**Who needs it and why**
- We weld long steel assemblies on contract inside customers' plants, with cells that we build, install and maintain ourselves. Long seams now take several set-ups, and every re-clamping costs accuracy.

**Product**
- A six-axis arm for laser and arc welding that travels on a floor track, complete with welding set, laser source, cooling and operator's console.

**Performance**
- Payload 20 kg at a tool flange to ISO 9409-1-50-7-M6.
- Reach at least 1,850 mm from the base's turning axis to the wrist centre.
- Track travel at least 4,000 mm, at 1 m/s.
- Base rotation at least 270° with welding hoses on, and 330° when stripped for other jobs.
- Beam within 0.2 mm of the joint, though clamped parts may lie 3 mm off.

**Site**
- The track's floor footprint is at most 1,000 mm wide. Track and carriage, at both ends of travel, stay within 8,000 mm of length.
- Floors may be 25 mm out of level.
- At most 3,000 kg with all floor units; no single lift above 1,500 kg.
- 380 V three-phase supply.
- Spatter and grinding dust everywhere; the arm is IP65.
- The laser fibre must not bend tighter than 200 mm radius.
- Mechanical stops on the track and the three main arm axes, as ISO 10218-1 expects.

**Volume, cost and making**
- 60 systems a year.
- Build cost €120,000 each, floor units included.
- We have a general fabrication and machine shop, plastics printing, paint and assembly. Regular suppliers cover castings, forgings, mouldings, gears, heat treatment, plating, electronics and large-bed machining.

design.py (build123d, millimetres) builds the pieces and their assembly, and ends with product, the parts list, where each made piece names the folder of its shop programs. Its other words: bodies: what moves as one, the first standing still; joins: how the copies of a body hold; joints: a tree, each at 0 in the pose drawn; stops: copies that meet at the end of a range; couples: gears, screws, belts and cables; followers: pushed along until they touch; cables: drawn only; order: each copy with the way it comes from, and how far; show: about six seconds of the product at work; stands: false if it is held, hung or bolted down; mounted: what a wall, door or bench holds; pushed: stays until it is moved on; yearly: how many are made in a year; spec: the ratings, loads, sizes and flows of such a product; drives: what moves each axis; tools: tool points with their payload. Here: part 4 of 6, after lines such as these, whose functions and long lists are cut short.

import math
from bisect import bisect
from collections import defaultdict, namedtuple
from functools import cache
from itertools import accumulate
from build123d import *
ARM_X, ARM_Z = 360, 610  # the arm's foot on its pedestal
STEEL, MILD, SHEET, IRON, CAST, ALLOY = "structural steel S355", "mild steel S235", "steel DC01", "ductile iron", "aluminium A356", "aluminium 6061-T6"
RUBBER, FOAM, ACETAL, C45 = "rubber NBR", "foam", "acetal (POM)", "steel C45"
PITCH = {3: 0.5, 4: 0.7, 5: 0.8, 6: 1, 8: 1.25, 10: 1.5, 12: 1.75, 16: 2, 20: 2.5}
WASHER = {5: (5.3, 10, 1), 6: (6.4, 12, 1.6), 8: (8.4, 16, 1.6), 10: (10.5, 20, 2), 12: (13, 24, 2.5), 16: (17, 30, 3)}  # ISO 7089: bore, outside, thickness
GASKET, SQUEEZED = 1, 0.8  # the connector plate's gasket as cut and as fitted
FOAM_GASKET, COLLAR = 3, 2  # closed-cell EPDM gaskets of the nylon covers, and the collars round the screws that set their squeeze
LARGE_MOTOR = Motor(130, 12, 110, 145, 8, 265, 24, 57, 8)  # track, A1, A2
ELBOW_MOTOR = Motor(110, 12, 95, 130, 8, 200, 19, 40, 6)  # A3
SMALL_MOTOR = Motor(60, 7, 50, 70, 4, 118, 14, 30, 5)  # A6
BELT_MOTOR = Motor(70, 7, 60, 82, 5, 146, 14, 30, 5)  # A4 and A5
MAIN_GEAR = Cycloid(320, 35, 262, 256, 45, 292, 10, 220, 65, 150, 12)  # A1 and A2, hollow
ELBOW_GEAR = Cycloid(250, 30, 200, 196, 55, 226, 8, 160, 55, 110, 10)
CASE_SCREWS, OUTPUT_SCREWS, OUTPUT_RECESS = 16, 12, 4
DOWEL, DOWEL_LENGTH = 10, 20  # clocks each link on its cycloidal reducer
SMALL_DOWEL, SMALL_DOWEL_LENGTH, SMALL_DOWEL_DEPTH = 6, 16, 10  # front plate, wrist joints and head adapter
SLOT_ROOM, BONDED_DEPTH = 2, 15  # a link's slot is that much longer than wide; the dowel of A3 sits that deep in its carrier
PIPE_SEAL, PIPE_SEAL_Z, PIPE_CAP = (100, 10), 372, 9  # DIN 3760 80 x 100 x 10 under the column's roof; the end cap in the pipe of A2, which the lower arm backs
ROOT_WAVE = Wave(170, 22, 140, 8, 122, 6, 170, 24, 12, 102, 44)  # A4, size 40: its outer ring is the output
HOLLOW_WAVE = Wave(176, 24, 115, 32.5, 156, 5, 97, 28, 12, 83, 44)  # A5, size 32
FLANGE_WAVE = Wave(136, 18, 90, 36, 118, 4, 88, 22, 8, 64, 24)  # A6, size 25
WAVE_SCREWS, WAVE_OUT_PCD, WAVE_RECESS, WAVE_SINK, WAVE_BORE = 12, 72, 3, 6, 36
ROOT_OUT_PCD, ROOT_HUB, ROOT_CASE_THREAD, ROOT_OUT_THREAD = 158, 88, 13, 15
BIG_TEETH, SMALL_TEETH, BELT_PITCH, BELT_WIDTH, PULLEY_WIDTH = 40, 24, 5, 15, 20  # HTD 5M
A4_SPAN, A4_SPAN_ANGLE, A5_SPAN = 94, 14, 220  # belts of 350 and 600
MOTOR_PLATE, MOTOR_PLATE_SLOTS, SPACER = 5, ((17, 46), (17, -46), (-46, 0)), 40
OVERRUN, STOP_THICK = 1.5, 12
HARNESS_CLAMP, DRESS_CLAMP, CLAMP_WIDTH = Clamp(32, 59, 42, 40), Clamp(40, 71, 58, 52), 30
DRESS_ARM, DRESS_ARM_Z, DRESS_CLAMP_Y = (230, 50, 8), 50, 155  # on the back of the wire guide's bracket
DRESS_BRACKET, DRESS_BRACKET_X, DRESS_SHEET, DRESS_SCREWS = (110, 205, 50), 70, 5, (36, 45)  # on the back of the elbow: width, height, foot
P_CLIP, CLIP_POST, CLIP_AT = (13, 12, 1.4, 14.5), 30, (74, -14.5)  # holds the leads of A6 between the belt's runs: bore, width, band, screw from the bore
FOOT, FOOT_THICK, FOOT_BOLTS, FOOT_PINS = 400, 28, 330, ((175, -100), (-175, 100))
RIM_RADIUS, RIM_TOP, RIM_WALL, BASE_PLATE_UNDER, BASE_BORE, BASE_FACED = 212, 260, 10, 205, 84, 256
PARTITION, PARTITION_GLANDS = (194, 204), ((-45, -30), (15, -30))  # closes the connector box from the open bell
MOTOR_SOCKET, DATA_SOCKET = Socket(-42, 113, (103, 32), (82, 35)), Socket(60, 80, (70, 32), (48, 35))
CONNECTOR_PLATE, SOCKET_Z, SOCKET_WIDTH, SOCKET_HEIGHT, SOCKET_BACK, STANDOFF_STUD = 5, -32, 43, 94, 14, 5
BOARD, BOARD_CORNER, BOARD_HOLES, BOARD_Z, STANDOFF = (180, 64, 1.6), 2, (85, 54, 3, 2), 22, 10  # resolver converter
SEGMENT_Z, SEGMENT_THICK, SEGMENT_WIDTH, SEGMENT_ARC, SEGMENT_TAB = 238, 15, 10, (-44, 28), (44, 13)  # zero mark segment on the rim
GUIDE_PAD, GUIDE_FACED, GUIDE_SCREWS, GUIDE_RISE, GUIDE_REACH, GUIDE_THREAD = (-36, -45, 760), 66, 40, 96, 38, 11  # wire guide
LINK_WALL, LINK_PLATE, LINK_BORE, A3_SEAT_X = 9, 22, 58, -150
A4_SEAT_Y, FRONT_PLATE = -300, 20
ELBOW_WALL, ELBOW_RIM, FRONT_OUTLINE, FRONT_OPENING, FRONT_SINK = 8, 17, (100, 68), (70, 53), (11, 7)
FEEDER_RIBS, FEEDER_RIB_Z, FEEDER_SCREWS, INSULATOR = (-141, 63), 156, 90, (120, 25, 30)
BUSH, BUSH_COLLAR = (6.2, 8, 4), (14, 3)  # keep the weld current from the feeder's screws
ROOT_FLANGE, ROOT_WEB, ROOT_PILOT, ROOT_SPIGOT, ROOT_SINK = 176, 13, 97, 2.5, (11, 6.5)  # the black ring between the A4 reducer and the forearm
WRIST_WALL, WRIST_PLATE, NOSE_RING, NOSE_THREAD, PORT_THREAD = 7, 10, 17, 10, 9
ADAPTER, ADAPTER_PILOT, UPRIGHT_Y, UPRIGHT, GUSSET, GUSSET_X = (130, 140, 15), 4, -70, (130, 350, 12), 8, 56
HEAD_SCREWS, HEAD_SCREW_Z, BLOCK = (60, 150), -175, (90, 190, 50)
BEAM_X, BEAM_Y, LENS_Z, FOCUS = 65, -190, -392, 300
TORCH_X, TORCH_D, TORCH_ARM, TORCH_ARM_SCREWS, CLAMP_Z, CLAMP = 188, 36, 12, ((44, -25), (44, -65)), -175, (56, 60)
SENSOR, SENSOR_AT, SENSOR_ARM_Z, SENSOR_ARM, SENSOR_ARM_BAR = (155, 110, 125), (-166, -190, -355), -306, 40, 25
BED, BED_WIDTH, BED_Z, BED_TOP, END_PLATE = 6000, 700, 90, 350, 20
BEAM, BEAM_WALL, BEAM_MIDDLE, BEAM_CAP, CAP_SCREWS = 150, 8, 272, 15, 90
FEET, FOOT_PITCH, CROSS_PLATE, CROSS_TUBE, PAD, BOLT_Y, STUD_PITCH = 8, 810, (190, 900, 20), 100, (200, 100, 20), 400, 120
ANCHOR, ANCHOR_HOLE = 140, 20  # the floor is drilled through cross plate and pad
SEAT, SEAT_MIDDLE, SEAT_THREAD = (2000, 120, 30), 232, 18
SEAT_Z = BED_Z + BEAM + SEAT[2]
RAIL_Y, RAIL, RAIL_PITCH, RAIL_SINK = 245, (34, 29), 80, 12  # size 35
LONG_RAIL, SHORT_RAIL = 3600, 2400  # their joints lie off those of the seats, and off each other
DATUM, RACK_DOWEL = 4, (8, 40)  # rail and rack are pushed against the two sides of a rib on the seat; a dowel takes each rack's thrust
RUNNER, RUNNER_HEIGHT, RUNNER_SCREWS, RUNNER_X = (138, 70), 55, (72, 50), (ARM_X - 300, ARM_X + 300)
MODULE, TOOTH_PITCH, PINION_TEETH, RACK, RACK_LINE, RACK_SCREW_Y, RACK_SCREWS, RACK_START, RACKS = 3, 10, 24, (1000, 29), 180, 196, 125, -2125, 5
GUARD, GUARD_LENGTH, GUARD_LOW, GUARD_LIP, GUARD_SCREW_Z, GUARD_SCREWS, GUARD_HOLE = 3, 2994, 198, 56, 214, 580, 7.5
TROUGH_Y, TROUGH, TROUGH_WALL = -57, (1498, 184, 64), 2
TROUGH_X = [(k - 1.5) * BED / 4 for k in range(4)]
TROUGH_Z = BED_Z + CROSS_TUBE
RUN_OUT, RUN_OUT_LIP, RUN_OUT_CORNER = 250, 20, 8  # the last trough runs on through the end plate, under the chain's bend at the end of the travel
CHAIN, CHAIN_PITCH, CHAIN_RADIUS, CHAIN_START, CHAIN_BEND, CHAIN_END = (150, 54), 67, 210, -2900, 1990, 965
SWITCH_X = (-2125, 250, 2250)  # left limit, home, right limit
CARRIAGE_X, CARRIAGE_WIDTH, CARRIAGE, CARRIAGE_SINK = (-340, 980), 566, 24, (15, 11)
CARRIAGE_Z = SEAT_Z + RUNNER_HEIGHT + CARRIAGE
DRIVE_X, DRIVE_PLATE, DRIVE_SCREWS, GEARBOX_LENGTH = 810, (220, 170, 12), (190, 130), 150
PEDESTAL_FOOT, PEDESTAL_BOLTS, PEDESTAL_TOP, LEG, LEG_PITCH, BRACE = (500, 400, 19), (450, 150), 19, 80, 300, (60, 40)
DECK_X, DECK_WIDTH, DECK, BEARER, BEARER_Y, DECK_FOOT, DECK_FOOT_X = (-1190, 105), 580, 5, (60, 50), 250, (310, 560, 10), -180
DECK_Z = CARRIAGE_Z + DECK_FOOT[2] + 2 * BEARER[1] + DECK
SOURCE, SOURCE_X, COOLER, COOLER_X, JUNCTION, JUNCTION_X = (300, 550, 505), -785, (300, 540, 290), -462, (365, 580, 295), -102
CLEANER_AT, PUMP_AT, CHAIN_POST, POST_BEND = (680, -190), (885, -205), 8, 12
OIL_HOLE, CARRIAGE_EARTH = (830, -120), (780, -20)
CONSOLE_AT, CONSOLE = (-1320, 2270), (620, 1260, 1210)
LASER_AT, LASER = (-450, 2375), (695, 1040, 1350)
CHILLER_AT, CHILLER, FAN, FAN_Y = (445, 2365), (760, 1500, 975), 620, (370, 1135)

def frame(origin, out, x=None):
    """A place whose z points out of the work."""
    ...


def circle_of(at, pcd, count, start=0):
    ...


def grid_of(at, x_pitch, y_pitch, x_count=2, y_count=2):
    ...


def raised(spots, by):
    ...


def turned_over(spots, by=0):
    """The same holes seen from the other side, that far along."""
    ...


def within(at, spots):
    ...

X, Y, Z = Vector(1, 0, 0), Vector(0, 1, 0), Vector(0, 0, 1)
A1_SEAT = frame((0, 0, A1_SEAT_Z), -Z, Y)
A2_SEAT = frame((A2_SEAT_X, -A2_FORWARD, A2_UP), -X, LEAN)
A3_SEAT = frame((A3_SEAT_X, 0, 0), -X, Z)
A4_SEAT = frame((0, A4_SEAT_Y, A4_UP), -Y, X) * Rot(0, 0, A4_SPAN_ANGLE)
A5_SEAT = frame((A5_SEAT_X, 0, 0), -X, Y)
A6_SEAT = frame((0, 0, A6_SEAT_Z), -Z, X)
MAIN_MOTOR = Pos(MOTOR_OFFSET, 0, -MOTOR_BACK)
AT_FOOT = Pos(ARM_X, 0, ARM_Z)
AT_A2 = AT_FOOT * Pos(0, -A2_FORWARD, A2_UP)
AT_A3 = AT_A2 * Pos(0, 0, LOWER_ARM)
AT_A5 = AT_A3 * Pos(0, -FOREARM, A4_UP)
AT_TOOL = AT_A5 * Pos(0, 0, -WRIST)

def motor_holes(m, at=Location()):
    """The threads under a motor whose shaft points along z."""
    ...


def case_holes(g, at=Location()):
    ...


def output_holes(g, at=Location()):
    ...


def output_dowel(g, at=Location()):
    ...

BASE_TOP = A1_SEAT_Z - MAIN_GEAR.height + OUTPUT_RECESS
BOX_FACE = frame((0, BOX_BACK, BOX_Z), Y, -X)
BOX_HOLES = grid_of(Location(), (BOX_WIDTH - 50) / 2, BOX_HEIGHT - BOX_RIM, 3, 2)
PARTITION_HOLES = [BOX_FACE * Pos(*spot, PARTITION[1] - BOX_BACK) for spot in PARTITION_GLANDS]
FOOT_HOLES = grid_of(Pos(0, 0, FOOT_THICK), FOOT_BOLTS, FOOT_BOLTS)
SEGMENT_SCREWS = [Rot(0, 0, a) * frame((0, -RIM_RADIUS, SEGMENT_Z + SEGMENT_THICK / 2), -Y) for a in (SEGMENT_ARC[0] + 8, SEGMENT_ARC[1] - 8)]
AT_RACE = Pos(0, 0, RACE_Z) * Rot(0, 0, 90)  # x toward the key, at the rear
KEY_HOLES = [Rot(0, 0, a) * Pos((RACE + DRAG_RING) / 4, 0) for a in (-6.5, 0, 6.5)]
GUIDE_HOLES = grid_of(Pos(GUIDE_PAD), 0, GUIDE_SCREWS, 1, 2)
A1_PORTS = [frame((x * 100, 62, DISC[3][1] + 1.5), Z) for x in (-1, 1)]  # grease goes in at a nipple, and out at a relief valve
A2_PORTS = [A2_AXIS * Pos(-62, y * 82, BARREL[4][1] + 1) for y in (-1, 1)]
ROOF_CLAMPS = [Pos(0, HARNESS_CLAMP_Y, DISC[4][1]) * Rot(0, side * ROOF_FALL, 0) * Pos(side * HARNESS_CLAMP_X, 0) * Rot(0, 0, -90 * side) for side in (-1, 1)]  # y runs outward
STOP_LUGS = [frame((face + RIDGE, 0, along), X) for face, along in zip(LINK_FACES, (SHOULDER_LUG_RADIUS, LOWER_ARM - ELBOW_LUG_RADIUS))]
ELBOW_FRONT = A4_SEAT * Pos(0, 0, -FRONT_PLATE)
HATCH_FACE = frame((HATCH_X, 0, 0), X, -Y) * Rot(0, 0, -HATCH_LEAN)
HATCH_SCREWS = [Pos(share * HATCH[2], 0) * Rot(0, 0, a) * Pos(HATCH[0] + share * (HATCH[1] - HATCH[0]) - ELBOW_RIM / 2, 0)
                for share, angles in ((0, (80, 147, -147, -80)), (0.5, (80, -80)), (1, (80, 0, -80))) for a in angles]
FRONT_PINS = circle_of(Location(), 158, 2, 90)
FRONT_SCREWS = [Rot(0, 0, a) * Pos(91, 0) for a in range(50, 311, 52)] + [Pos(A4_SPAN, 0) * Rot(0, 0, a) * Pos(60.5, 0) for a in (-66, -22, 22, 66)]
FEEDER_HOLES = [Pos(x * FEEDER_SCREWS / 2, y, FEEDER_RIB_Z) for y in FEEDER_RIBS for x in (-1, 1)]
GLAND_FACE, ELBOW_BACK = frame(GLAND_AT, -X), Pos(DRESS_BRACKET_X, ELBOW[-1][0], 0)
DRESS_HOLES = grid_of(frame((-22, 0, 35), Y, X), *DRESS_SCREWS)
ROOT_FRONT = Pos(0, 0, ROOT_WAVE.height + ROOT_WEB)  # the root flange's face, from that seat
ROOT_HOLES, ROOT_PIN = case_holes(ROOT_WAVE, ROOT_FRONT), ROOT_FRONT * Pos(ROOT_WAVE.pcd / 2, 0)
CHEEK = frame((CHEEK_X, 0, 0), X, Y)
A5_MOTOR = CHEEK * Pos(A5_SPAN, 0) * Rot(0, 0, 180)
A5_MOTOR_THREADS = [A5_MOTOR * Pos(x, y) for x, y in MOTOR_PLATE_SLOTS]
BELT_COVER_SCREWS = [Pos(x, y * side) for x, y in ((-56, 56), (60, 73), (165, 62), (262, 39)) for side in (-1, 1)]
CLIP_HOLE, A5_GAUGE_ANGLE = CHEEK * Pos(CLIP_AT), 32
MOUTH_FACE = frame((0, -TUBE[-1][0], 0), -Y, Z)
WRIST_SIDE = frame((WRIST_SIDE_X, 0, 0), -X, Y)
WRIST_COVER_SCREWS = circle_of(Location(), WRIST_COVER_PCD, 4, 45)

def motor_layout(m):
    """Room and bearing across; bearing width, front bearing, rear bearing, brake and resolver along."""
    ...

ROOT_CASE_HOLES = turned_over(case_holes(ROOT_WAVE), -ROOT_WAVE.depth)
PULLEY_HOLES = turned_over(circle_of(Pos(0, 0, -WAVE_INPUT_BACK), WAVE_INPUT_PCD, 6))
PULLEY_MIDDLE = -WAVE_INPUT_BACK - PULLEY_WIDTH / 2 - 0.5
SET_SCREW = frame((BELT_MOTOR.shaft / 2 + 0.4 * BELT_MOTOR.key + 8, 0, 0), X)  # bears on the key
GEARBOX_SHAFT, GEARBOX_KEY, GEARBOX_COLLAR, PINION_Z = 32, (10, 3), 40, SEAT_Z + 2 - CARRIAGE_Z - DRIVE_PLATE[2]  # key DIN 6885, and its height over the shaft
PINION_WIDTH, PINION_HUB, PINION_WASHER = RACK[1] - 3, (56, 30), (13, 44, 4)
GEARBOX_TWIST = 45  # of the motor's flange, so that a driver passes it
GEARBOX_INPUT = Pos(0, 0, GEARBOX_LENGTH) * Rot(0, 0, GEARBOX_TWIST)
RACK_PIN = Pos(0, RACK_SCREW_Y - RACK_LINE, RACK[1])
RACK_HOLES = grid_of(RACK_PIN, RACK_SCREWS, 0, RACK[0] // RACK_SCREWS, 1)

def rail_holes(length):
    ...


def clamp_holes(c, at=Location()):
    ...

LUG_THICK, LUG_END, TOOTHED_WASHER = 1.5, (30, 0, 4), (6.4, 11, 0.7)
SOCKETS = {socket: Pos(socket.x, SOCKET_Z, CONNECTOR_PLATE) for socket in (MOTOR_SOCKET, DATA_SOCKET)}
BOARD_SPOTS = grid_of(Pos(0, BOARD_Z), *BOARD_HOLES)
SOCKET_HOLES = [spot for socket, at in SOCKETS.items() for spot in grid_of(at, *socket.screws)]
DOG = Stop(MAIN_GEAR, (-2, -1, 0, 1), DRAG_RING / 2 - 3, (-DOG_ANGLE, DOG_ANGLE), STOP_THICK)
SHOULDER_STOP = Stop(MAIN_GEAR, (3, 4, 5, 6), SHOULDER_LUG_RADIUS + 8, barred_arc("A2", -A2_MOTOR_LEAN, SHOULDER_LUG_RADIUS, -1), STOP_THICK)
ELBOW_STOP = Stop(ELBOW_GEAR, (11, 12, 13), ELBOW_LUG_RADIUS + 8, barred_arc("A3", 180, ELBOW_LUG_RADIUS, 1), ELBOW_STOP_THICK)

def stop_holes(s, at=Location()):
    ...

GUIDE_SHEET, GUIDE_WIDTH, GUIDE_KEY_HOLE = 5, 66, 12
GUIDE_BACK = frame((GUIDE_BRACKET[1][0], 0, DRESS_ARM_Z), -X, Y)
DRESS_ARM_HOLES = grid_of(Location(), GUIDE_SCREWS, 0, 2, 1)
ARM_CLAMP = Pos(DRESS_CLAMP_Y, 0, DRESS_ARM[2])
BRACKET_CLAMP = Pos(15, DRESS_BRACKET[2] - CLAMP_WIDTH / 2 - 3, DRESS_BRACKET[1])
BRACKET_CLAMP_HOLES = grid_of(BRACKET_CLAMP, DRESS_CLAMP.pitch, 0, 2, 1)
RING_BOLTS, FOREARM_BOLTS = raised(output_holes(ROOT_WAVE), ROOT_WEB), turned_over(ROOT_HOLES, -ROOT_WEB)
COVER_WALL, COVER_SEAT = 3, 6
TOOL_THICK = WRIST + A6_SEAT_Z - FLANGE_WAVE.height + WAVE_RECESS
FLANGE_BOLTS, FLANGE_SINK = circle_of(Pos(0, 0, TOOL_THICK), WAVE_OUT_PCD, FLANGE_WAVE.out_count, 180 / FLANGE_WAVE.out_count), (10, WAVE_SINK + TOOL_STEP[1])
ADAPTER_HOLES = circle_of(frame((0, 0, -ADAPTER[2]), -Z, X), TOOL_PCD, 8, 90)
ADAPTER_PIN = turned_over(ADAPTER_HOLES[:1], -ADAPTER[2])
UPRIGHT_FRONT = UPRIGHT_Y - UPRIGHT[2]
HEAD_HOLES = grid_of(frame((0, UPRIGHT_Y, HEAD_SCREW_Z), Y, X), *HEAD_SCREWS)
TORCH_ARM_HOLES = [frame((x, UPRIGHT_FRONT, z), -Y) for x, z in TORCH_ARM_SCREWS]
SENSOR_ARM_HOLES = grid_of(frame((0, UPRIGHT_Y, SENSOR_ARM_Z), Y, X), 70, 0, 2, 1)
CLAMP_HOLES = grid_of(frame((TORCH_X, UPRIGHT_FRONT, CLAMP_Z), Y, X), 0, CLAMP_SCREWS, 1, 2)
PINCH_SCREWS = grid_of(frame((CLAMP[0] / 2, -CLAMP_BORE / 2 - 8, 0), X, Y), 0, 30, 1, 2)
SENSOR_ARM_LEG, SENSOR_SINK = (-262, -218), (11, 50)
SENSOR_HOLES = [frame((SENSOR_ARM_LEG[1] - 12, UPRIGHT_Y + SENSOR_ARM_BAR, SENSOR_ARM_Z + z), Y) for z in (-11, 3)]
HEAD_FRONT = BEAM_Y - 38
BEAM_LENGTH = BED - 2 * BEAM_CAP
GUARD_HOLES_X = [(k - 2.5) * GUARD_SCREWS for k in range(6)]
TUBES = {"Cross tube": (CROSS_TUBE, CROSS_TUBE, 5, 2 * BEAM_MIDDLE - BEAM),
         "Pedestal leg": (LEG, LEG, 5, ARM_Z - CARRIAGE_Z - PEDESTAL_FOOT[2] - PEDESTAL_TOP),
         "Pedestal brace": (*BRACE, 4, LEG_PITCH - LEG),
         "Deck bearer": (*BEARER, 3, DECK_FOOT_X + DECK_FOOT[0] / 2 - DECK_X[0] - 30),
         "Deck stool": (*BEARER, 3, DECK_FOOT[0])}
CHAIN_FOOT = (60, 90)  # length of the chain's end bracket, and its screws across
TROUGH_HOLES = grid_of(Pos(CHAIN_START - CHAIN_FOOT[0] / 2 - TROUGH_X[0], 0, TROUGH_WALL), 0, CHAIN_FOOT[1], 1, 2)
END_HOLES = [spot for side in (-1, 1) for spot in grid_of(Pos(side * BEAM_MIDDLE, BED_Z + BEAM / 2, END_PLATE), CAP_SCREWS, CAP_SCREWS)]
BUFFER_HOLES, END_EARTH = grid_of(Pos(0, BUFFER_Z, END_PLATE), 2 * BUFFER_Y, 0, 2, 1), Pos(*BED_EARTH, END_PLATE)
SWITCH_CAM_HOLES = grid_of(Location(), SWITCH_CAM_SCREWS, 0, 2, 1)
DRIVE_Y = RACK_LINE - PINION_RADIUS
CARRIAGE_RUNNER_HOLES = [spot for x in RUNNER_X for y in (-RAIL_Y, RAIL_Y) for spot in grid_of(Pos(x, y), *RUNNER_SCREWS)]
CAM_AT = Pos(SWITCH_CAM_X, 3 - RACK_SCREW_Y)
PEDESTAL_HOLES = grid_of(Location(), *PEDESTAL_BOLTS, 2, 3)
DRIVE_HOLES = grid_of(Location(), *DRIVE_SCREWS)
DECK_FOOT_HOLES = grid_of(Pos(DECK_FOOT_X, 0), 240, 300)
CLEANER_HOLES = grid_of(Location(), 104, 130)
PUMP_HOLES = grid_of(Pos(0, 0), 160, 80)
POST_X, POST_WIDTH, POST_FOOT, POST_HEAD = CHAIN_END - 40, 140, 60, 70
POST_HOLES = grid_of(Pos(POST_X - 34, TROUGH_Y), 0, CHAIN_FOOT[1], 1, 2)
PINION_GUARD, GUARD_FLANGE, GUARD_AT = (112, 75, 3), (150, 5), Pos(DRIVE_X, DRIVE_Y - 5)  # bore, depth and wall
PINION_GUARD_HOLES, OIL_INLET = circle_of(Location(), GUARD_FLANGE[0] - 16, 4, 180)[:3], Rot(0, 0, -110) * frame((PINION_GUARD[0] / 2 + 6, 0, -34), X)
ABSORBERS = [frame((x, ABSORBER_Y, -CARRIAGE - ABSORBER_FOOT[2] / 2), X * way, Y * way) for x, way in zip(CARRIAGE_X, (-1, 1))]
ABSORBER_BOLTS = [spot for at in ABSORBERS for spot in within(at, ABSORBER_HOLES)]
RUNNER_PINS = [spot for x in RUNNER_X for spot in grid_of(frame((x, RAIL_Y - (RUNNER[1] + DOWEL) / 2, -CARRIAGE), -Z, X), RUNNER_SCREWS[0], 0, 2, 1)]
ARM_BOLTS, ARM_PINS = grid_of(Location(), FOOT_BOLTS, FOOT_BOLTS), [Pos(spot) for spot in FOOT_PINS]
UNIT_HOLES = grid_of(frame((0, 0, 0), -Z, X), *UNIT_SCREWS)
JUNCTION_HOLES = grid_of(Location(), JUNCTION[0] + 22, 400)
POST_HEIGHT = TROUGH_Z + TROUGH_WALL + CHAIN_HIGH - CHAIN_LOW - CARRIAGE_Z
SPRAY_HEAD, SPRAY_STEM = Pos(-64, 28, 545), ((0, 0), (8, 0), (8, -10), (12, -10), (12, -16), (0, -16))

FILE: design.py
# ================================================================ assembly: each copy's place and link, in the order of fitting
# Screws and nuts go in with medium thread locker, which also seals the tapped holes that pass a wall.
# The flanges of reducers, motors, sockets and the front plate are bedded in flange sealant
places, bodies, joins = defaultdict(list), defaultdict(list), []


def fit(piece, link, *spots):
    """Places copies of a piece on a link, and gives their names."""
    names = [f"{piece}-{len(places[piece]) + k + 1}" for k in range(len(spots))]
    places[piece] += spots
    bodies[link] += names
    return names


def out(at):
    return Plane(at).z_dir


def put(names, way=Z, travel=100, **more):
    return {"put": names, "from": [round(v, 6) for v in way], "travel": travel, **more}


def fasten(size, link, spots, reach=10):
    return put(fit(f"Screw {size}", link, *spots), out(spots[0]), int(size.split("x")[1]) + reach)


def fasten_washered(size, link, spots, reach=10):
    d = int(size[1:].split("x")[0])
    return [put(fit(f"Washer M{d}", link, *spots), out(spots[0]), reach + 10), fasten(size, link, raised(spots, WASHER[d][2]), reach)]


def earth(link, at):
    """A lug under a screw of its own, on bare metal."""
    return [put(fit("Earth lug", link, at), out(at), 10), put(fit("Toothed washer", link, *raised([at], LUG_THICK)), out(at), 10),
            fasten("M6x10", link, raised([at], LUG_THICK + TOOTHED_WASHER[2]))]


def fasten_under(size, link, spots, ways, reach=4):
    """Screws beneath an overhang, each of which is brought in from its side."""
    return [{"put": fit(f"Screw {size}", link, spot), "path": [[round(v, 3) for v in move] for move in (out(spot) * (int(size.split("x")[1]) + reach), way)]} for spot, way in zip(spots, ways)]


def covered(piece, link, at, travel):
    """A cover on its foam gasket."""
    return [put(fit(f"{piece.split()[0]} gasket", link, at), out(at), 10), put(fit(piece, link, at * Pos(0, 0, COLLAR)), out(at), travel)]


def clamped(piece, c, link, at, size):
    return [put(fit(piece, link, at), out(at), 10), fasten(size, link, clamp_holes(c, at))]


def aside(name, steps, way=Z, travel=100, **more):
    return [{"group": name, "steps": steps}, put([f"@{name}"], way, travel, **more)]


def join(kind, some, others):
    joins.extend([a, b, kind] for a in some for b in others)
    return some


def servo(size, m, at, link, rotor_link):
    *_, front, rear, _, _ = motor_layout(m)
    parts = [name for part in ("frame", "stator", "brake", "resolver", "seal") for name in fit(f"{size} motor {part}", link, at)]
    return parts + fit(f"{size} motor bearing", link, *raised([at], front), *raised([at], rear)) + fit(f"{size} motor rotor", rotor_link, at)


def servo_screws(size, m, at, link):
    return fasten(size, link, raised(motor_holes(m, at), m.plate))


def geared_servo(size, m, at, link, rotor_link, gear):
    motor = servo(size, m, at, link, rotor_link)
    return [put(motor), put(fit(gear, rotor_link, at), out(at), m.reach + 10), fasten("M8x30", rotor_link, raised([at], m.reach + 15), 50)]


def cycloid(size, g, at, link, next_link):
    parts = fit(f"{size} reducer case", link, at) + fit(f"{size} reducer seal", link, at) + fit(f"{size} reducer bearing", link, *raised([at], -40), *raised([at], g.height - 35))
    return parts + fit(f"{size} reducer carrier", next_link, at) + fit(f"{size} reducer disc", next_link, *raised([at], -16), *raised([at], 2))


def pressed(piece, link, at, depth, into):
    return put(join("press", fit(piece, link, at * Pos(0, 0, -depth)), [into]), out(at), depth + 10)


def bonded(piece, link, at, depth, into):
    """Where a reducer's case covers the back of its output, the dowel slides in with anaerobic retaining compound, and no press loads the bearings."""
    return put(join("glue", fit(piece, link, at * Pos(0, 0, -depth)), [into]), out(at), depth + 10)


def cycloid_dowel(g, at, link, carrier):
    return pressed("Dowel 10x20", link, output_dowel(g, at), DOWEL_LENGTH / 2, carrier)


def wave_dowel(g, at, link, output):
    return bonded("Dowel 6x16", link, output_dowel(g, at), SMALL_DOWEL_DEPTH, output)


def small_diamond(at, link, into):
    return pressed("Diamond pin 6x16", link, at, SMALL_DOWEL_DEPTH, into)


def case_screws(at, link, piece, s, short, long):
    """A cycloidal reducer's screws; the longer ones also hold its stop."""
    spots, taken = case_holes(s.gear, at * Pos(0, 0, s.gear.thick)), [k % CASE_SCREWS for k in s.screws]
    return [fasten(short, link, [spot for k, spot in enumerate(spots) if k not in taken]), put(fit(piece, link, at), out(at), 40), fasten(long, link, stop_holes(s, at))]


def wave(size, at, link, next_link, input_link):
    return fit(f"{size} wave case", link, at) + fit(f"{size} wave bearing", link, at) + fit(f"{size} wave output", next_link, at) + fit(f"{size} wave generator", input_link, at)


def wave_screws(size, g, at, link):
    return fasten(size, link, case_holes(g, at * Pos(0, 0, g.thick - WAVE_SINK)))


def big_pulley(at, link):
    return [put(fit("Big pulley", link, at * Pos(0, 0, PULLEY_MIDDLE)), -out(at), 30), fasten("M4x25", link, raised(within(at, PULLEY_HOLES), PULLEY_WIDTH + 0.5))]


def belt_motor(at, link, rotor_link):
    """A motor on its slotted plate."""
    return [put(fit("Motor plate", link, at)), put(servo("Belt", BELT_MOTOR, at, link, rotor_link), -out(at), 40), servo_screws("M5x12", BELT_MOTOR, at, link)]


def small_pulley(motor, link, turn):
    at = motor * Pos(0, 0, MOTOR_PLATE + PULLEY_WIDTH / 2 + 0.5) * Rot(turn, 0, 0)
    return [put(fit("Small pulley", link, at), out(motor), 30), put(fit("Set screw", link, at * SET_SCREW), out(at * SET_SCREW), 20)]


STATIONS = [(k - (FEET - 1) / 2) * FOOT_PITCH for k in range(FEET)]
SIDES = (Rot(0, 0, 180), Location())  # near, far
SEAT_X = [(k - 1) * SEAT[0] for k in range(3)]
ENDS = (frame((-BED / 2 - END_PLATE, 0, 0), X, Y), frame((BED / 2, 0, 0), X, Y))
ON_CARRIAGE = Pos(0, 0, CARRIAGE_Z)
AT_DRIVE = Pos(DRIVE_X, DRIVE_Y, CARRIAGE_Z + DRIVE_PLATE[2])
TRACK_MOTOR = AT_DRIVE * GEARBOX_INPUT * Rot(180, 0, 0)
AT_CHAIN, AT_GUARD, AT_JUNCTION = Pos(0, TROUGH_Y, TROUGH_Z + TROUGH_WALL), GUARD_AT * Pos(0, 0, CARRIAGE_Z - CARRIAGE), Pos(JUNCTION_X, 0, DECK_Z)
EARTHS = (ENDS[0] * END_EARTH * Rot(0, 0, 180), ON_CARRIAGE * Pos(CARRIAGE_EARTH))


def fit_bed():
    """The bed is MAG welded, and is levelled on its jack screws; then the anchor rods are set."""
    plates = fit("Cross plate", "bed", *[Pos(x, 0, BED_Z) for x in STATIONS])
    beams = join("weld", fit("Side beam", "bed", *[side * Rot(0, 0, 180) * Pos(0, -BEAM_MIDDLE, BED_Z + BEAM / 2) for side in SIDES]), plates)
    ties = join("weld", fit("Cross tube", "bed", *[Pos(x, 0, BED_Z + CROSS_TUBE / 2) * Rot(0, 0, 90) for x in STATIONS]), beams)
    steps = [put(plates), put(beams), put(ties, Z, 200)]
    for beam, side in zip(beams, SIDES):
        for way in (-X, X):
            cap = side * frame((0, BEAM_MIDDLE, BED_Z + BEAM / 2), way, Y) * Pos(0, 0, BEAM_LENGTH / 2)
            steps.append(put(join("weld", fit("Beam cap", "bed", cap), [beam]), out(cap), 30))
        steps += [put(join("weld", fit("Rail seat", "bed", side * Pos(x, SEAT_MIDDLE, SEAT_Z)), [beam])) for x in SEAT_X]
    for k, x in enumerate(TROUGH_X):
        piece = "End trough" if x == TROUGH_X[-1] else "Chain trough"
        steps.append(put(join("weld", fit(piece, "bed", Pos(x, TROUGH_Y, TROUGH_Z)), ties[2 * k:2 * k + 2])))
    feet = [Pos(x, y, 0) for x in STATIONS for y in (-BOLT_Y, BOLT_Y)]
    studs = [spot for foot in feet for spot in grid_of(foot, STUD_PITCH, 0, 2, 1)]
    return [put(fit("Foot pad", "bed", *feet)), *aside("bed", steps, Z, 100), put(fit("Jack screw", "bed", *raised(feet, PAD[2] + 150)), Z, 90),
            put(fit("Nut M20", "bed", *raised(feet, BED_Z)), Z, 90), put(fit("Anchor stud", "bed", *raised(studs, ANCHOR)), Z, 100),
            put(fit("Washer M16", "bed", *raised(studs, BED_Z)), Z, 70), put(fit("Nut M16", "bed", *raised(studs, BED_Z + WASHER[16][2])), Z, 70)]

def fit_guides():
    """The racks are pitched with a mating rack before their dowels are reamed."""
    rails = [(piece, length, side * Pos(way * (BED - length) / 2, RAIL_Y, SEAT_Z)) for piece, length, way in (("Rail", LONG_RAIL, 1), ("Short rail", SHORT_RAIL, -1)) for side in SIDES]
    racks = [Pos(RACK_START + (k + 0.5) * RACK[0], RACK_LINE, SEAT_Z) for k in range(RACKS)]
    switches = [Pos(x, -RACK_SCREW_Y, SEAT_Z) * Rot(0, 0, 180) for x in SWITCH_X]
    steps = [put(fit(piece, "bed", at)) for piece, _, at in rails] + [fasten("M8x30", "bed", [at * spot for _, length, at in rails for spot in raised(rail_holes(length), -RAIL_SINK)], 20)]
    steps += [put(fit("Rack", "bed", at)) for at in racks] + [fasten("M8x35", "bed", [at * spot for at in racks for spot in raised(RACK_HOLES, -9)], 20)]
    steps += [pressed("Dowel 8x40", "bed", at * RACK_PIN, RACK_DOWEL[1], f"Rail seat-{4 + int((at.position.X + BED / 2) // SEAT[0])}") for at in racks]
    steps += [put(fit("Track switch", "bed", *switches)), fasten("M8x20", "bed", [spot for at in switches for spot in grid_of(at * Pos(0, 0, 5), RACK_SCREWS, 0, 2, 1)])]
    steps += [put(fit("Runner block", "carriage", *[Pos(x, y, SEAT_Z) for y in (-RAIL_Y, RAIL_Y)]), X, BED / 2 - x + 100) for x in RUNNER_X]
    fixed = within(Pos(TROUGH_X[0], TROUGH_Y, TROUGH_Z), TROUGH_HOLES)
    return steps + [put(fit("Chain lying", "bed", AT_CHAIN), Z, 200), fasten("M6x16", "bed", raised(fixed, 4)), put(fit("Nut M6", "bed", *turned_over(fixed, -TROUGH_WALL)), -Z, 20)]


def fit_carriage():
    on = ON_CARRIAGE
    plate = [put(fit("Carriage plate", "carriage", on)), put(fit("Switch cam", "carriage", on * CAM_AT * Pos(0, 0, -CARRIAGE)), -Z, 30),
             fasten("M8x25", "carriage", raised(within(on * CAM_AT, SWITCH_CAM_HOLES), -CARRIAGE_SINK[1]), 20), *earth("carriage", EARTHS[1]),
             put(fit("Pinion guard", "carriage", AT_GUARD), -Z, 30), *fasten_washered("M6x16", "carriage", turned_over(within(AT_GUARD, PINION_GUARD_HOLES), -GUARD_FLANGE[1]))]
    plate += [pressed("Dowel 10x20", "carriage", on * spot, DOWEL_LENGTH / 2, "Carriage plate-1") for spot in RUNNER_PINS]
    plate += [put(fit("Absorber body", "carriage", on * at) + fit("Absorber plunger", "carriage", on * at), -Z, 30) for at in ABSORBERS] + [fasten("M10x70", "carriage", within(on, ABSORBER_BOLTS))]
    steps = aside("carriage", plate, Z, 150) + [fasten("M8x25", "carriage", raised(within(on, CARRIAGE_RUNNER_HOLES), -CARRIAGE_SINK[1]), 20)]
    gearbox = fit("Gearbox housing", "carriage", AT_DRIVE) + fit("Gearbox output", "track pinion", AT_DRIVE) + fit("Gearbox sun", "track rotor", AT_DRIVE * Rot(0, 0, GEARBOX_TWIST))
    drive = [put(fit("Drive plate", "carriage", on * Pos(DRIVE_X, DRIVE_Y))), put(gearbox, Z, 120), fasten("M8x22", "carriage", circle_of(AT_DRIVE * Pos(0, 0, 12), LARGE_MOTOR.pcd, 4, 45)),
             put(fit("Pinion", "track pinion", AT_DRIVE * Pos(0, 0, PINION_Z)), -Z, 70), put(fit("Pinion washer", "track pinion", AT_DRIVE * Pos(0, 0, PINION_Z - PINION_WASHER[2])), -Z, 20),
             fasten("M12x25", "track pinion", turned_over([AT_DRIVE], PINION_Z - PINION_WASHER[2])), put(servo("Large", LARGE_MOTOR, TRACK_MOTOR, "carriage", "track rotor"), Z, 70),
             servo_screws("M8x25", LARGE_MOTOR, TRACK_MOTOR, "carriage")]
    steps += aside("track drive", drive, path=[[0, -8, 0], [0, 0, 150]]) + fasten_washered("M10x30", "carriage", within(AT_DRIVE, DRIVE_HOLES))
    head = grid_of(Pos(CHAIN_END, TROUGH_Y, CARRIAGE_Z + POST_HEIGHT), 0, CHAIN_FOOT[1], 1, 2)
    steps += [put(fit("Chain post", "carriage", on * Pos(POST_X, TROUGH_Y)), Z, 30), fasten("M8x22", "carriage", raised(within(on, POST_HOLES), CHAIN_POST)),
              put(fit("Chain loop", "carriage", AT_CHAIN), Z, 600), fasten("M6x20", "carriage", raised(head, 4)), put(fit("Nut M6", "carriage", *turned_over(head, -CHAIN_POST)), -Z, 20)]
    for side in SIDES:
        guards = [side * Rot(0, 0, 180) * Pos(x, -BEAM_MIDDLE - BEAM / 2 - GUARD) for x in (-BED / 4, BED / 4)]
        steps += [put(fit("Rail guard", "bed", *guards), out(side * frame((0, 0, 0), Y)), 80),
                  fasten("B6x10", "bed", [at * frame((x, 0, GUARD_SCREW_Z), -Y) for at in guards for x in GUARD_HOLES_X])]
    for at, way, inner, outer in zip(ENDS, (-X, X), (lambda s: s, lambda s: turned_over(s, -END_PLATE)), (lambda s: turned_over(s, -END_PLATE), lambda s: s)):
        steps += aside(f"end {len(places['End plate']) + 1}", [put(fit("End plate", "bed", at)), put(fit("End buffer", "bed", *inner(within(at, BUFFER_HOLES))), -way, 20)], way, RUN_OUT + 100)
        steps.append(fasten("M12x35", "bed", outer(within(at, END_HOLES))))
    return steps + earth("bed", EARTHS[0])


def fit_pedestal():
    at = ON_CARRIAGE * Pos(ARM_X, 0)
    low, high = PEDESTAL_FOOT[2], ARM_Z - CARRIAGE_Z - PEDESTAL_TOP
    foot = fit("Pedestal foot", "carriage", at)
    legs = join("weld", fit("Pedestal leg", "carriage", *[at * Rot(0, 0, 90 * k) * Pos(LEG_PITCH / 2, LEG_PITCH / 2, (low + high) / 2) * Rot(0, 90, 0) for k in range(4)]), foot)
    steps = [put(foot), put(legs)]
    for z in (low + 60, high - BRACE[1] / 2):
        braces = fit("Pedestal brace", "carriage", *[at * Rot(0, 0, 90 * k) * Pos(0, LEG_PITCH / 2, z) for k in range(4)])
        for k, brace in enumerate(braces):
            join("weld", [brace], [legs[k], legs[(k + 1) % 4]])
        steps.append(put(braces, Z, 250))
    top, in_line = join("weld", fit("Pedestal top", "carriage", AT_FOOT), legs), Rot(0, 0, math.degrees(math.atan2(*FOOT_PINS[0][::-1])))
    steps += [put(top), *[pressed(piece, "carriage", AT_FOOT * spot * in_line, DOWEL_LENGTH / 2, top[0]) for piece, spot in zip(("Dowel 10x20", "Diamond pin 10x20"), ARM_PINS)]]
    return aside("pedestal", steps, Z, 50) + [fasten("M12x40", "carriage", raised(within(at, PEDESTAL_HOLES), low))]


def fit_deck():
    foot = fit("Deck foot", "carriage", ON_CARRIAGE)
    low = CARRIAGE_Z + DECK_FOOT[2] + BEARER[1] / 2
    stools = join("weld", fit("Deck stool", "carriage", *[Pos(DECK_FOOT_X, y, low) for y in (-BEARER_Y, BEARER_Y)]), foot)
    bearers = fit("Deck bearer", "carriage", *[Pos(DECK_FOOT_X + (DECK_FOOT[0] - TUBES["Deck bearer"][3]) / 2, y, low + BEARER[1]) for y in (-BEARER_Y, BEARER_Y)])
    joins.extend([a, b, "weld"] for a, b in zip(bearers, stools))
    deck = join("weld", fit("Deck", "carriage", Pos(0, 0, DECK_Z)), bearers)
    source, cooler, box = Pos(SOURCE_X, 0, DECK_Z), Pos(COOLER_X, 0, DECK_Z), AT_JUNCTION
    sockets = [source * frame((x, 14 - SOURCE[1] / 2, z), -Y) for x in (-100, 100) for z in (90, 185)]
    steps = [put(foot), put(stools), put(bearers), put(deck),
             put([n for p in ("Power source", "Power source top", "Power source panel") for n in fit(p, "carriage", source)] + fit("Welding socket", "carriage", *sockets)),
             put(fit("Torch cooler", "carriage", cooler) + fit("Torch cooler front", "carriage", cooler)),
             fasten("M8x20", "carriage", raised(within(source, UNIT_HOLES) + within(cooler, UNIT_HOLES), DECK))]
    cleaner, pump = (ON_CARRIAGE * Pos(spot) for spot in (CLEANER_AT, PUMP_AT))
    return aside("deck", steps) + [fasten("M10x30", "carriage", raised(within(ON_CARRIAGE, DECK_FOOT_HOLES), DECK_FOOT[2]), 120),
                                   put(fit("Junction box", "carriage", box)), fasten("B5x8", "carriage", raised(within(box, JUNCTION_HOLES), 3)),
                                   put(fit("Torch cleaner", "carriage", cleaner) + fit("Cleaner spray head", "carriage", cleaner * SPRAY_HEAD), Z, 650),
                                   *fasten_under("M8x25", "carriage", raised(within(cleaner, CLEANER_HOLES), 10), [Y * -200, Y * 60] * 2),
                                   put(fit("Lubrication pump", "carriage", pump), Z, 350), fasten("M8x20", "carriage", raised(within(pump, PUMP_HOLES), 4))]


A1, A2, A3, A4, A5, A6 = AT_FOOT * A1_SEAT, AT_FOOT * A2_SEAT, AT_A3 * A3_SEAT, AT_A3 * A4_SEAT, AT_A5 * A5_SEAT, AT_A5 * A6_SEAT
A3_MOTOR, A6_MOTOR = A3 * Pos(0, 0, -ELBOW_GEAR.depth), A6 * Pos(0, 0, -FLANGE_WAVE.depth)
A4_MOTOR = A4 * Pos(A4_SPAN, 0, -FRONT_PLATE - SPACER - MOTOR_PLATE) * Rot(0, 0, 180)
AT_BOX = AT_FOOT * BOX_FACE * Pos(0, 0, SQUEEZED)
BASE_GLANDS = turned_over(within(AT_FOOT, PARTITION_HOLES), PARTITION[0] - PARTITION[1])
AT_BOARD = AT_BOX * Pos(0, BOARD_Z, -STANDOFF) * Rot(0, 180, 0)
AT_GUIDE = AT_FOOT * Pos(GUIDE_PAD)
COLUMN_CLAMP, ELBOW_CLAMP = AT_GUIDE * GUIDE_BACK * ARM_CLAMP, AT_A3 * ELBOW_BACK * BRACKET_CLAMP
AT_FEEDER = AT_A3 * Pos(0, 0, FEEDER_RIB_Z + INSULATOR[2])
AT_TORCH = AT_TOOL * Pos(TORCH_X, BEAM_Y)


def fit_column():
    g, race = MAIN_GEAR, AT_FOOT * AT_RACE
    base = [put(fit("Base", "carriage", AT_FOOT)), put(fit("Stop key", "carriage", race), Z, 30), fasten("M8x25", "carriage", raised(within(race, KEY_HOLES), STOP_THICK)),
            put(fit("Drag ring", "drag ring", race), Z, 30)]
    steps = [put(fit("Column", "column", AT_FOOT)), put(join("press", fit("Pipe seal", "column", AT_FOOT * Pos(0, 0, PIPE_SEAL_Z)), ["Column-1"]), -Z, 130),
             put(cycloid("Main", g, A1, "column", "carriage") + fit("Centre gear", "A1 centre gear", A1), -Z, 130),
             *case_screws(A1, "column", "Stop dog", DOG, "M10x50", "M10x60"), cycloid_dowel(g, A1, "carriage", "Main reducer carrier-1"),
             *aside("base", base, -Z, 60), *fasten_washered("M12x40", "carriage", raised(output_holes(g, A1), BASE_TOP - OUTPUT_RECESS - BASE_PLATE_UNDER)),
             {"put": fit("Harness gland", "carriage", *BASE_GLANDS), "path": [[0, -120, 0], [0, 0, -150]]}, put(fit("Zero segment", "carriage", AT_FOOT * Pos(0, 0, SEGMENT_Z)), -Y, 30)]
    steps += [fasten("M5x20", "carriage", raised([AT_FOOT * spot], SEGMENT_WIDTH)) for spot in SEGMENT_SCREWS]
    corners, outward = within(AT_FOOT, FOOT_HOLES), [[x * 120, y * 120, 0] for x in (-1, 1) for y in (-1, 1)]
    steps = aside("base and column", steps, Z, 60) + [{"put": fit("Washer M16", "carriage", at), "path": [[0, 0, 20], way]} for at, way in zip(corners, outward)]
    steps += fasten_under("M16x50", "carriage", raised(corners, WASHER[16][2]), outward)
    face, posts = AT_BOX * Pos(0, 0, CONNECTOR_PLATE), turned_over(within(AT_BOX, BOARD_SPOTS))
    panel = [put(fit("Connector plate", "carriage", AT_BOX)), put(fit("Motor socket", "carriage", AT_BOX * SOCKETS[MOTOR_SOCKET]) + fit("Data socket", "carriage", AT_BOX * SOCKETS[DATA_SOCKET]), Y, 30),
             fasten("B4x8", "carriage", raised(within(AT_BOX, SOCKET_HOLES), 4)),
             put(fit("Standoff", "carriage", *posts), -Y, 20), put(fit("Resolver board", "carriage", AT_BOARD), -Y, 20),
             fasten("M3x6", "carriage", raised(posts, STANDOFF + BOARD[2]))]
    steps += [put(fit("Connector gasket", "carriage", AT_FOOT * BOX_FACE), Y, 10), *aside("connector panel", panel, Y, 60), fasten("M5x16", "carriage", within(face, BOX_HOLES))]
    steps += [put(fit(piece, "column", AT_FOOT * port), out(port), 15) for ports in (A1_PORTS, A2_PORTS) for piece, port in zip(("Grease nipple", "Relief valve"), ports)]
    steps += [step for at in ROOF_CLAMPS for step in clamped("Harness clamp", HARNESS_CLAMP, "column", AT_FOOT * at, "M6x50")]
    steps += aside("A1 motor", geared_servo("Large", LARGE_MOTOR, A1 * MAIN_MOTOR, "column", "A1 rotor", "Main input gear"), Z, 130)
    guide, back = AT_GUIDE * Pos(GUIDE_REACH, 0, GUIDE_RISE), AT_GUIDE * GUIDE_BACK
    return steps + [servo_screws("M8x22", LARGE_MOTOR, A1 * MAIN_MOTOR, "column"), put(fit("Guide bracket", "column", AT_GUIDE)),
                    fasten("M6x14", "column", raised(within(AT_FOOT, GUIDE_HOLES), GUIDE_SHEET), 100), put(fit("Wire guide", "column", guide), Z, 40),
                    put(fit("Nut M16", "column", *turned_over([guide], -GUIDE_SHEET)), -Z, 22), put(fit("Dress arm", "column", back), -X, 10),
                    fasten("M6x20", "column", raised(within(back, DRESS_ARM_HOLES), DRESS_ARM[2])), put(fit("Nut M6", "column", *turned_over(within(back, DRESS_ARM_HOLES), -GUIDE_SHEET)), X, 10),
                    *clamped("Dress clamp", DRESS_CLAMP, "column", COLUMN_CLAMP, "M6x70")]


def fit_lower_arm():
    g = MAIN_GEAR
    steps = [put(cycloid("Main", g, A2, "column", "lower arm") + fit("Centre gear", "A2 centre gear", A2), -X, 130), *case_screws(A2, "column", "Shoulder stop", SHOULDER_STOP, "M10x50", "M10x60"),
             put(join("press", fit("Pipe cap", "lower arm", A2 * Pos(0, 0, g.height)), ["Main reducer carrier-2"]), -X, 20), cycloid_dowel(g, A2, "lower arm", "Main reducer carrier-2"),
             *aside("lower arm", [put(fit("Lower arm", "lower arm", AT_A2)), put(join("press", fit("Stop ring", "lower arm", *within(AT_A2, STOP_LUGS)), ["Lower arm-1"]), X, 30)], -X, 40),
             *fasten_washered("M12x40", "lower arm", raised(output_holes(g, A2), LINK_PLATE - OUTPUT_RECESS), 120)]
    steps += aside("A2 motor", geared_servo("Large", LARGE_MOTOR, A2 * MAIN_MOTOR, "column", "A2 rotor", "Main input gear"), X, 130)
    return steps + [servo_screws("M8x22", LARGE_MOTOR, A2 * MAIN_MOTOR, "column")]


def fit_elbow():
    """The A4 drive is built, and its belt tensioned, on the bench; it comes out again as one."""
    g, back, pins = ELBOW_GEAR, AT_A3 * ELBOW_BACK, within(AT_A3 * ELBOW_FRONT, FRONT_PINS)
    steps = [put(fit("Elbow housing", "elbow", AT_A3)), put(cycloid("Elbow", g, A3, "elbow", "lower arm"), -X, 80), *case_screws(A3, "elbow", "Elbow stop", ELBOW_STOP, "M8x45", "M8x55"),
             bonded("Dowel 10x20", "lower arm", output_dowel(g, A3), BONDED_DEPTH, "Elbow reducer carrier-1"), put(fit("Harness gland", "elbow", AT_A3 * GLAND_FACE), -X, 20),
             pressed("Dowel 6x16", "elbow", pins[0], SMALL_DOWEL_DEPTH, "Elbow housing-1"), small_diamond(pins[1], "elbow", "Elbow housing-1")]
    steps = aside("elbow", steps, X, 40) + fasten_washered("M10x35", "lower arm", raised(output_holes(g, A3), LINK_PLATE - OUTPUT_RECESS), 120)
    steps += aside("A3 motor", geared_servo("Elbow", ELBOW_MOTOR, A3_MOTOR, "elbow", "A3 rotor", "Elbow input gear"), X, 340) + [servo_screws("M8x22", ELBOW_MOTOR, A3_MOTOR, "elbow")]
    slots = [A4_MOTOR * Pos(x, y) for x, y in MOTOR_PLATE_SLOTS]
    reducer = [put(wave("Root", A4, "elbow", "forearm", "A4 input")), pressed("Dowel 6x16", "forearm", output_dowel(ROOT_WAVE, A4), SMALL_DOWEL_DEPTH, "Root wave output-1")]
    front = [put(fit("Front plate", "elbow", A4)), *aside("A4 reducer", reducer, -Y, 50),
             *fasten_washered("M6x25", "elbow", turned_over(case_holes(ROOT_WAVE, A4), -FRONT_PLATE)), *big_pulley(A4, "A4 input"),
             put(fit("A4 belt", "elbow", A4 * Pos(0, 0, PULLEY_MIDDLE + 0.25)), Y, 30), put(fit("Spacer", "elbow", *raised(slots, MOTOR_PLATE)), Y, 20),
             *aside("A4 motor", belt_motor(A4_MOTOR, "elbow", "A4 rotor") + small_pulley(A4_MOTOR, "A4 rotor", 180), Y, 50), *fasten_washered("M5x55", "elbow", turned_over(slots))]
    steps += aside("A4 drive", front, -Y, 230) + [fasten("M6x25", "elbow", raised(within(A4, FRONT_SCREWS), -FRONT_SINK[1]))]
    hatch = AT_A3 * HATCH_FACE
    return steps + [*covered("Hatch cover", "elbow", hatch, 30), fasten("M5x16", "elbow", raised(within(hatch, HATCH_SCREWS), COLLAR + COVER_SEAT), 20),
                    put(fit("Dress bracket", "elbow", back), Y, 10), fasten("M6x14", "elbow", raised(within(back, DRESS_HOLES), DRESS_SHEET)),
                    *clamped("Dress clamp", DRESS_CLAMP, "elbow", ELBOW_CLAMP, "M6x70"), put(fit("Nut M6", "elbow", *turned_over(within(back, BRACKET_CLAMP_HOLES), -DRESS_SHEET)), -Z, 15)]

def fit_forearm():
    cheek, motor, g, post = AT_A5 * CHEEK, AT_A5 * A5_MOTOR, HOLLOW_WAVE, AT_A5 * CLIP_HOLE
    bolts = raised(within(A4, RING_BOLTS), -ROOT_SINK[1])
    root = [put(fit("Root flange", "forearm", A4)), small_diamond(A4 * ROOT_PIN, "forearm", "Root flange-1"), put(fit("Forearm", "forearm", AT_A5), -Y, 20),
            fasten("M6x20", "forearm", raised(within(A4, FOREARM_BOLTS), -ROOT_SINK[1]))]
    steps = [put(fit("Lead tube", "forearm", A4 * Pos(0, 0, ROOT_WAVE.height)), -Y, 110),
             *aside("forearm", root, -Y, 30), *fasten_under("M6x20", "forearm", bolts, [(at.position - (A4 * ROOT_FRONT).position) * 2 for at in raised(bolts, ROOT_SINK[1])], ROOT_SINK[1] + 2),
             put(join("press", fit("Mouth cap", "forearm", AT_A5 * MOUTH_FACE), ["Forearm-1"]), -Y, 20), put(wave("Hollow", A5, "forearm", "wrist", "A5 input"), -X, 60),
             wave_screws("M5x30", g, A5, "forearm"), *big_pulley(A5, "A5 input"), *aside("A5 motor", belt_motor(motor, "forearm", "A5 rotor"), X, 170),
             put(fit("A5 belt", "forearm", A5 * Pos(0, 0, PULLEY_MIDDLE)), X, 30), *small_pulley(motor, "A5 rotor", 0),
             *fasten_washered("M5x14", "forearm", raised(within(AT_A5, A5_MOTOR_THREADS), MOTOR_PLATE)),
             put(fit("Clip post", "forearm", post), X, 10), put(fit("Lead clip", "forearm", post * Pos(0, 0, CLIP_POST) * Rot(0, 0, -90)), X, 10),
             *fasten_washered("M5x40", "forearm", raised([post], CLIP_POST + 2 * P_CLIP[2])),
             *covered("Belt cover", "forearm", cheek, 60), fasten("M4x14", "forearm", raised(within(cheek, BELT_COVER_SCREWS), COLLAR + COVER_SEAT), 50),
             put(fit("Lead tube", "wrist", A5 * Pos(0, 0, g.height)), -X, 110), wave_dowel(g, A5, "wrist", "Hollow wave output-1"),
             put(fit("Wrist housing", "wrist", AT_A5), -X, 40), fasten("M5x16", "wrist", raised(output_holes(g, A5), WRIST_PLATE - WAVE_RECESS), 150)]
    drive = [put(wave("Flange", A6, "wrist", "flange", "A6 rotor")), put(servo("Small", SMALL_MOTOR, A6_MOTOR, "wrist", "A6 rotor"), Z, 40), servo_screws("M4x16", SMALL_MOTOR, A6_MOTOR, "wrist")]
    side, flange = AT_A5 * WRIST_SIDE, A6 * Pos(0, 0, FLANGE_WAVE.height - WAVE_RECESS)
    return steps + [*aside("A6 drive", drive, -Z, 190), wave_screws("M4x20", FLANGE_WAVE, A6, "wrist"), *covered("Wrist cover", "wrist", side, 20),
                    fasten("B4x14", "wrist", raised(within(side, WRIST_COVER_SCREWS), COLLAR + COVER_SEAT)),
                    wave_dowel(FLANGE_WAVE, A6, "flange", "Flange wave output-1"), put(fit("Tool flange", "flange", flange), -Z, 20),
                    fasten("M5x16", "flange", raised(output_holes(FLANGE_WAVE, A6), TOOL_THICK - WAVE_RECESS - FLANGE_SINK[1]), 15)]


def fit_head():
    """The bracket is TIG welded."""
    at = AT_TOOL
    adapter = fit("Head adapter", "flange", at)
    upright = join("weld", fit("Head upright", "flange", at), adapter)
    gussets = join("weld", fit("Head gusset", "flange", *[at * Pos(x, 0) for x in (-GUSSET_X, GUSSET_X)]), adapter + upright)
    head = [n for p in ("Laser head", "Fibre socket", "Collimator", "Focus ring", "Wobble motor") for n in fit(p, "flange", at)]
    head += fit("Lens drawer", "flange", *[at * Pos(BEAM_X, HEAD_FRONT, z) for z in (-185, LENS_Z, LENS_Z - 30)])
    clamp = AT_TORCH * Pos(0, 0, CLAMP_Z)
    torch = [n for p in ("Torch body", "Torch neck", "Torch nozzle") for n in fit(p, "flange", AT_TORCH)]
    join("clamp", ["Torch sleeve-1"], ["Torch clamp-1", "Torch body-1"])
    feeder_seats = raised(within(AT_A3, FEEDER_HOLES), INSULATOR[2] + BUSH[2])
    return [*aside("bracket", [put(adapter), put(upright, -Y, 20), put(gussets, -Z, 20), small_diamond(at * ADAPTER_PIN[0], "flange", adapter[0])], -Z, 30), fasten("M6x25", "flange", within(at, ADAPTER_HOLES[1:])),
            put(fit("Torch arm", "flange", at), -Y, 20), *fasten_washered("M8x25", "flange", raised(within(at, TORCH_ARM_HOLES), TORCH_ARM)),
            put(fit("Connecting block", "flange", at * frame((0, UPRIGHT_FRONT, HEAD_SCREW_Z), -Y, X)), -Y, 20), put(head, -Y, 50), fasten("M6x70", "flange", within(at, HEAD_HOLES)),
            *aside("torch", [put(fit("Torch clamp", "flange", clamp)), put(fit("Torch sleeve", "flange", clamp), Z, 80), put(torch, -Z, 110), fasten("M6x50", "flange", within(clamp, PINCH_SCREWS))], -Y, 100),
            *fasten_washered("M8x25", "flange", within(at, CLAMP_HOLES)),
            put(fit("Sensor arm", "flange", at), Y, 30), fasten("M6x35", "flange", raised(within(at, SENSOR_ARM_HOLES), SENSOR_ARM_BAR)),
            put(fit("Seam sensor", "flange", at * Pos(SENSOR_AT)), -X, 100), fasten("M6x50", "flange", raised(within(at, SENSOR_HOLES), -SENSOR_SINK[1]), 60),
            put(fit("Feeder insulator", "elbow", *[AT_A3 * Pos(0, y, FEEDER_RIB_Z) for y in FEEDER_RIBS])), put(fit("Wire feeder", "elbow", AT_FEEDER) + fit("Feeder lid", "elbow", AT_FEEDER)),
            put(fit("Insulating bush", "elbow", *feeder_seats), Z, 10), *fasten_washered("M6x50", "elbow", raised(feeder_seats, BUSH_COLLAR[1]))]


def fit_floor_units():
    console, laser, chiller = Pos(CONSOLE_AT), Pos(LASER_AT), Pos(CHILLER_AT)
    walls = lambda at, w, d: [at * frame((side * w / 2, d / 2, 0), X * side, Y * side) for side in (-1, 1)]
    parts = [n for p in ("Console body", "Console door", "Console desk", "Console screen", "Emergency stop") for n in fit(p, "bed", console)]
    return [put(parts + fit("Console vent", "bed", *walls(console * Pos(0, 30), *CONSOLE[:2]))), put(fit("Laser cabinet", "bed", laser) + fit("Laser display", "bed", laser)),
            put(fit("Chiller", "bed", chiller) + fit("Chiller filter", "bed", *walls(chiller, CHILLER[0] - 16, CHILLER[1])) + fit("Chiller fan", "bed", *[chiller * Pos(0, y, CHILLER[2] - 6) for y in FAN_Y]))]


order = fit_bed() + fit_guides() + fit_carriage() + fit_pedestal() + fit_column() + fit_deck() + fit_lower_arm() + fit_elbow() + fit_forearm() + fit_head() + fit_floor_units()


def copies(piece, shape):
    return [at * shape for at in places[piece]]


# ================================================================ the product's lists
ORANGE, YELLOW, BLACK, GREY, RED = "#e2661f paint", "#dcb931 paint", "#2b2c2e paint", "#d4d5d8 paint", "#c8222a paint"


def xyz(at):
    return [round(v, 3) for v in (at.position if isinstance(at, Location) else at)]


def threads(spots, d, depth, male=False, pitch=None):
    return [{"male": male, "d": d, "pitch": pitch or PITCH[d], "from": xyz(at), "to": xyz(at * Pos(0, 0, -depth))} for at in spots]


def gland_thread(g):
    return threads([Location()], g.thread, g.length, True, g.pitch)


def made(material, finish, *names):
    return {name: {"folder": name.lower().replace(" ", "_"), "material": material, "finish": finish} for name in names}


def unit(name, parts):
    """The pieces of one bought unit: material, finish, grams and threads."""
    return {piece: {"bought": name, "material": material, "finish": finish, "grams": grams, **({"threads": more[0]} if more else {})} for piece, (material, finish, grams, *more) in parts.items()}


def motor_pieces(size, m, name, grams):
    frame_, stator, rotor, brake, resolver, bearing = grams
    end = threads([Pos(0, 0, m.reach)], 8, 20) if m.shaft > SMALL_MOTOR.shaft else []
    return unit(name, {f"{size} motor frame": ("aluminium", BLACK, frame_), f"{size} motor stator": ("copper", "copper", stator), f"{size} motor rotor": ("alloy steel", "bright steel", rotor, end),
                       f"{size} motor brake": ("steel", "grey steel", brake), f"{size} motor resolver": ("copper", "copper", resolver),
                       f"{size} motor bearing": ("bearing steel", "bright steel", bearing), f"{size} motor seal": ("rubber NBR", "black rubber", 6)})


def cycloid_pieces(size, g, name, grams, more):
    case, carrier, disc, bearing, gear = grams
    motor = threads(motor_holes(ELBOW_MOTOR, Pos(0, 0, -g.depth)), 8, 11) if g is ELBOW_GEAR else []
    return unit(name, {f"{size} reducer case": ("alloy steel", "blackened steel", case, motor), f"{size} reducer carrier": ("alloy steel", "grey steel", carrier, threads(output_holes(g), g.out_screw, 2 * g.out_screw)),
                       f"{size} reducer disc": ("bearing steel", "bright steel", disc), f"{size} reducer bearing": ("bearing steel", "ground steel", bearing),
                       f"{size} reducer seal": ("rubber FKM", "black rubber", 60), f"{size} input gear": ("alloy steel", "bright steel", gear), **more})


def wave_pieces(size, g, name, grams):
    case, output, bearing, generator = grams
    behind = {FLANGE_WAVE: threads(motor_holes(SMALL_MOTOR, Pos(0, 0, -g.depth)), 4, 9.5), ROOT_WAVE: threads(ROOT_CASE_HOLES, g.screw, ROOT_CASE_THREAD)}.get(g, [])
    finish, bolts = ("blackened steel", (g.screw, ROOT_OUT_THREAD)) if g is ROOT_WAVE else ("bright steel", (5, 12))
    return unit(name, {f"{size} wave case": ("alloy steel", "blackened steel", case, behind), f"{size} wave output": ("alloy steel", finish, output, threads(output_holes(g), *bolts)),
                       f"{size} wave bearing": ("bearing steel", "ground steel", bearing),
                       f"{size} wave generator": ("alloy steel", "bright steel", generator, [] if g is FLANGE_WAVE else threads(PULLEY_HOLES, 4, 6.5))})


PIECES = {
    **made(STEEL, YELLOW, "Side beam", "Beam cap", "Cross plate", "Cross tube", "Rail seat"), **made(SHEET, YELLOW, "Rail guard", "Chain trough", "End trough"),
    **made(STEEL, "#45464a paint", "End plate"),
    **made(STEEL, BLACK, "Foot pad", "Carriage plate", "Drive plate", "Switch cam", "Pedestal foot", "Pedestal leg", "Pedestal brace", "Pedestal top"),
    **made(STEEL, "blackened steel", "Stop dog", "Stop key", "Drag ring", "Shoulder stop", "Elbow stop"), **made(C45, "blackened steel", "Root flange"),
    **made(MILD, BLACK, "Chain post", "Guide bracket", "Connector plate", "Dress arm", "Dress bracket"), **made(STEEL, GREY, "Deck", "Deck bearer", "Deck stool", "Deck foot"), **made(STEEL, "zinc steel", "Motor plate"),
    **made(CAST, BLACK, "Base"), **made(IRON, ORANGE, "Column"), **made(CAST, ORANGE, "Lower arm", "Elbow housing", "Forearm", "Wrist housing"),
    **made(ALLOY, ORANGE, "Front plate", "Zero segment"), **made("PA12", ORANGE, "Hatch cover", "Belt cover", "Wrist cover"), **made(C45, "nickel", "Tool flange"),
    **made(ALLOY, BLACK, "Head adapter", "Head upright", "Head gusset", "Torch arm"), **made(ALLOY, "aluminium", "Connecting block", "Torch clamp", "Sensor arm"),
    **made(RUBBER, "black rubber", "Connector gasket", "Stop ring"), **made(FOAM, "black rubber", "Hatch gasket", "Belt gasket", "Wrist gasket"),
    **made(ACETAL, "black plastic", "Feeder insulator", "Lead tube"), **made("PA12", "black plastic", "Pinion guard", "Torch sleeve"), **made("FR4", "green", "Resolver board"),
    **motor_pieces("Large", LARGE_MOTOR, "AC servo motor 130, 400 V 5 kW, 15.9 N m at 14 A and 3000 rpm, 69 V per 1000 rpm, 5000 rpm at most, with resolver and 24 V spring brake", (3200, 5600, 3200, 1400, 300, 130)),
    **motor_pieces("Elbow", ELBOW_MOTOR, "AC servo motor 110, 400 V 2.3 kW, 7.2 N m at 6.5 A and 3000 rpm, 67 V per 1000 rpm, 5000 rpm at most, with resolver and 24 V spring brake", (1900, 3100, 1700, 900, 200, 70)),
    **motor_pieces("Belt", BELT_MOTOR, "AC servo motor 70, 400 V 600 W, 1.91 N m at 2.2 A and 3000 rpm, 53 V per 1000 rpm, 6000 rpm at most, with resolver and 24 V spring brake", (650, 1170, 530, 310, 90, 30)),
    **motor_pieces("Small", SMALL_MOTOR, "AC servo motor 60, 400 V 400 W, 1.27 N m at 1.4 A and 3000 rpm, 55 V per 1000 rpm, 6000 rpm at most, with resolver and 24 V spring brake", (380, 620, 330, 220, 80, 30)),
    **cycloid_pieces("Main", MAIN_GEAR, "two-stage cycloidal reducer, hollow, bore 72, 144 to 1 with its centre gear, 1960 N m", (14000, 15500, 3300, 1300, 600), {"Centre gear": ("alloy steel", "bright steel", 3000)}),
    **cycloid_pieces("Elbow", ELBOW_GEAR, "two-stage cycloidal reducer with motor flange, 141 to 1, 1000 N m", (9500, 7200, 1900, 900, 280), {}),
    **wave_pieces("Root", ROOT_WAVE, "strain wave reducer, flat hat unit 40, 50 to 1, 255 N m mean and 402 peak, tilting moment 849 N m, bore 36", (1900, 1900, 450, 850)),
    **wave_pieces("Hollow", HOLLOW_WAVE, "strain wave reducer, hollow unit 32, 50 to 1, 140 N m mean and 281 peak, bore 36", (2900, 1000, 300, 550)),
    **wave_pieces("Flange", FLANGE_WAVE, "strain wave reducer, gearhead 25, 50 to 1, 39 N m", (1400, 800, 220, 250)),
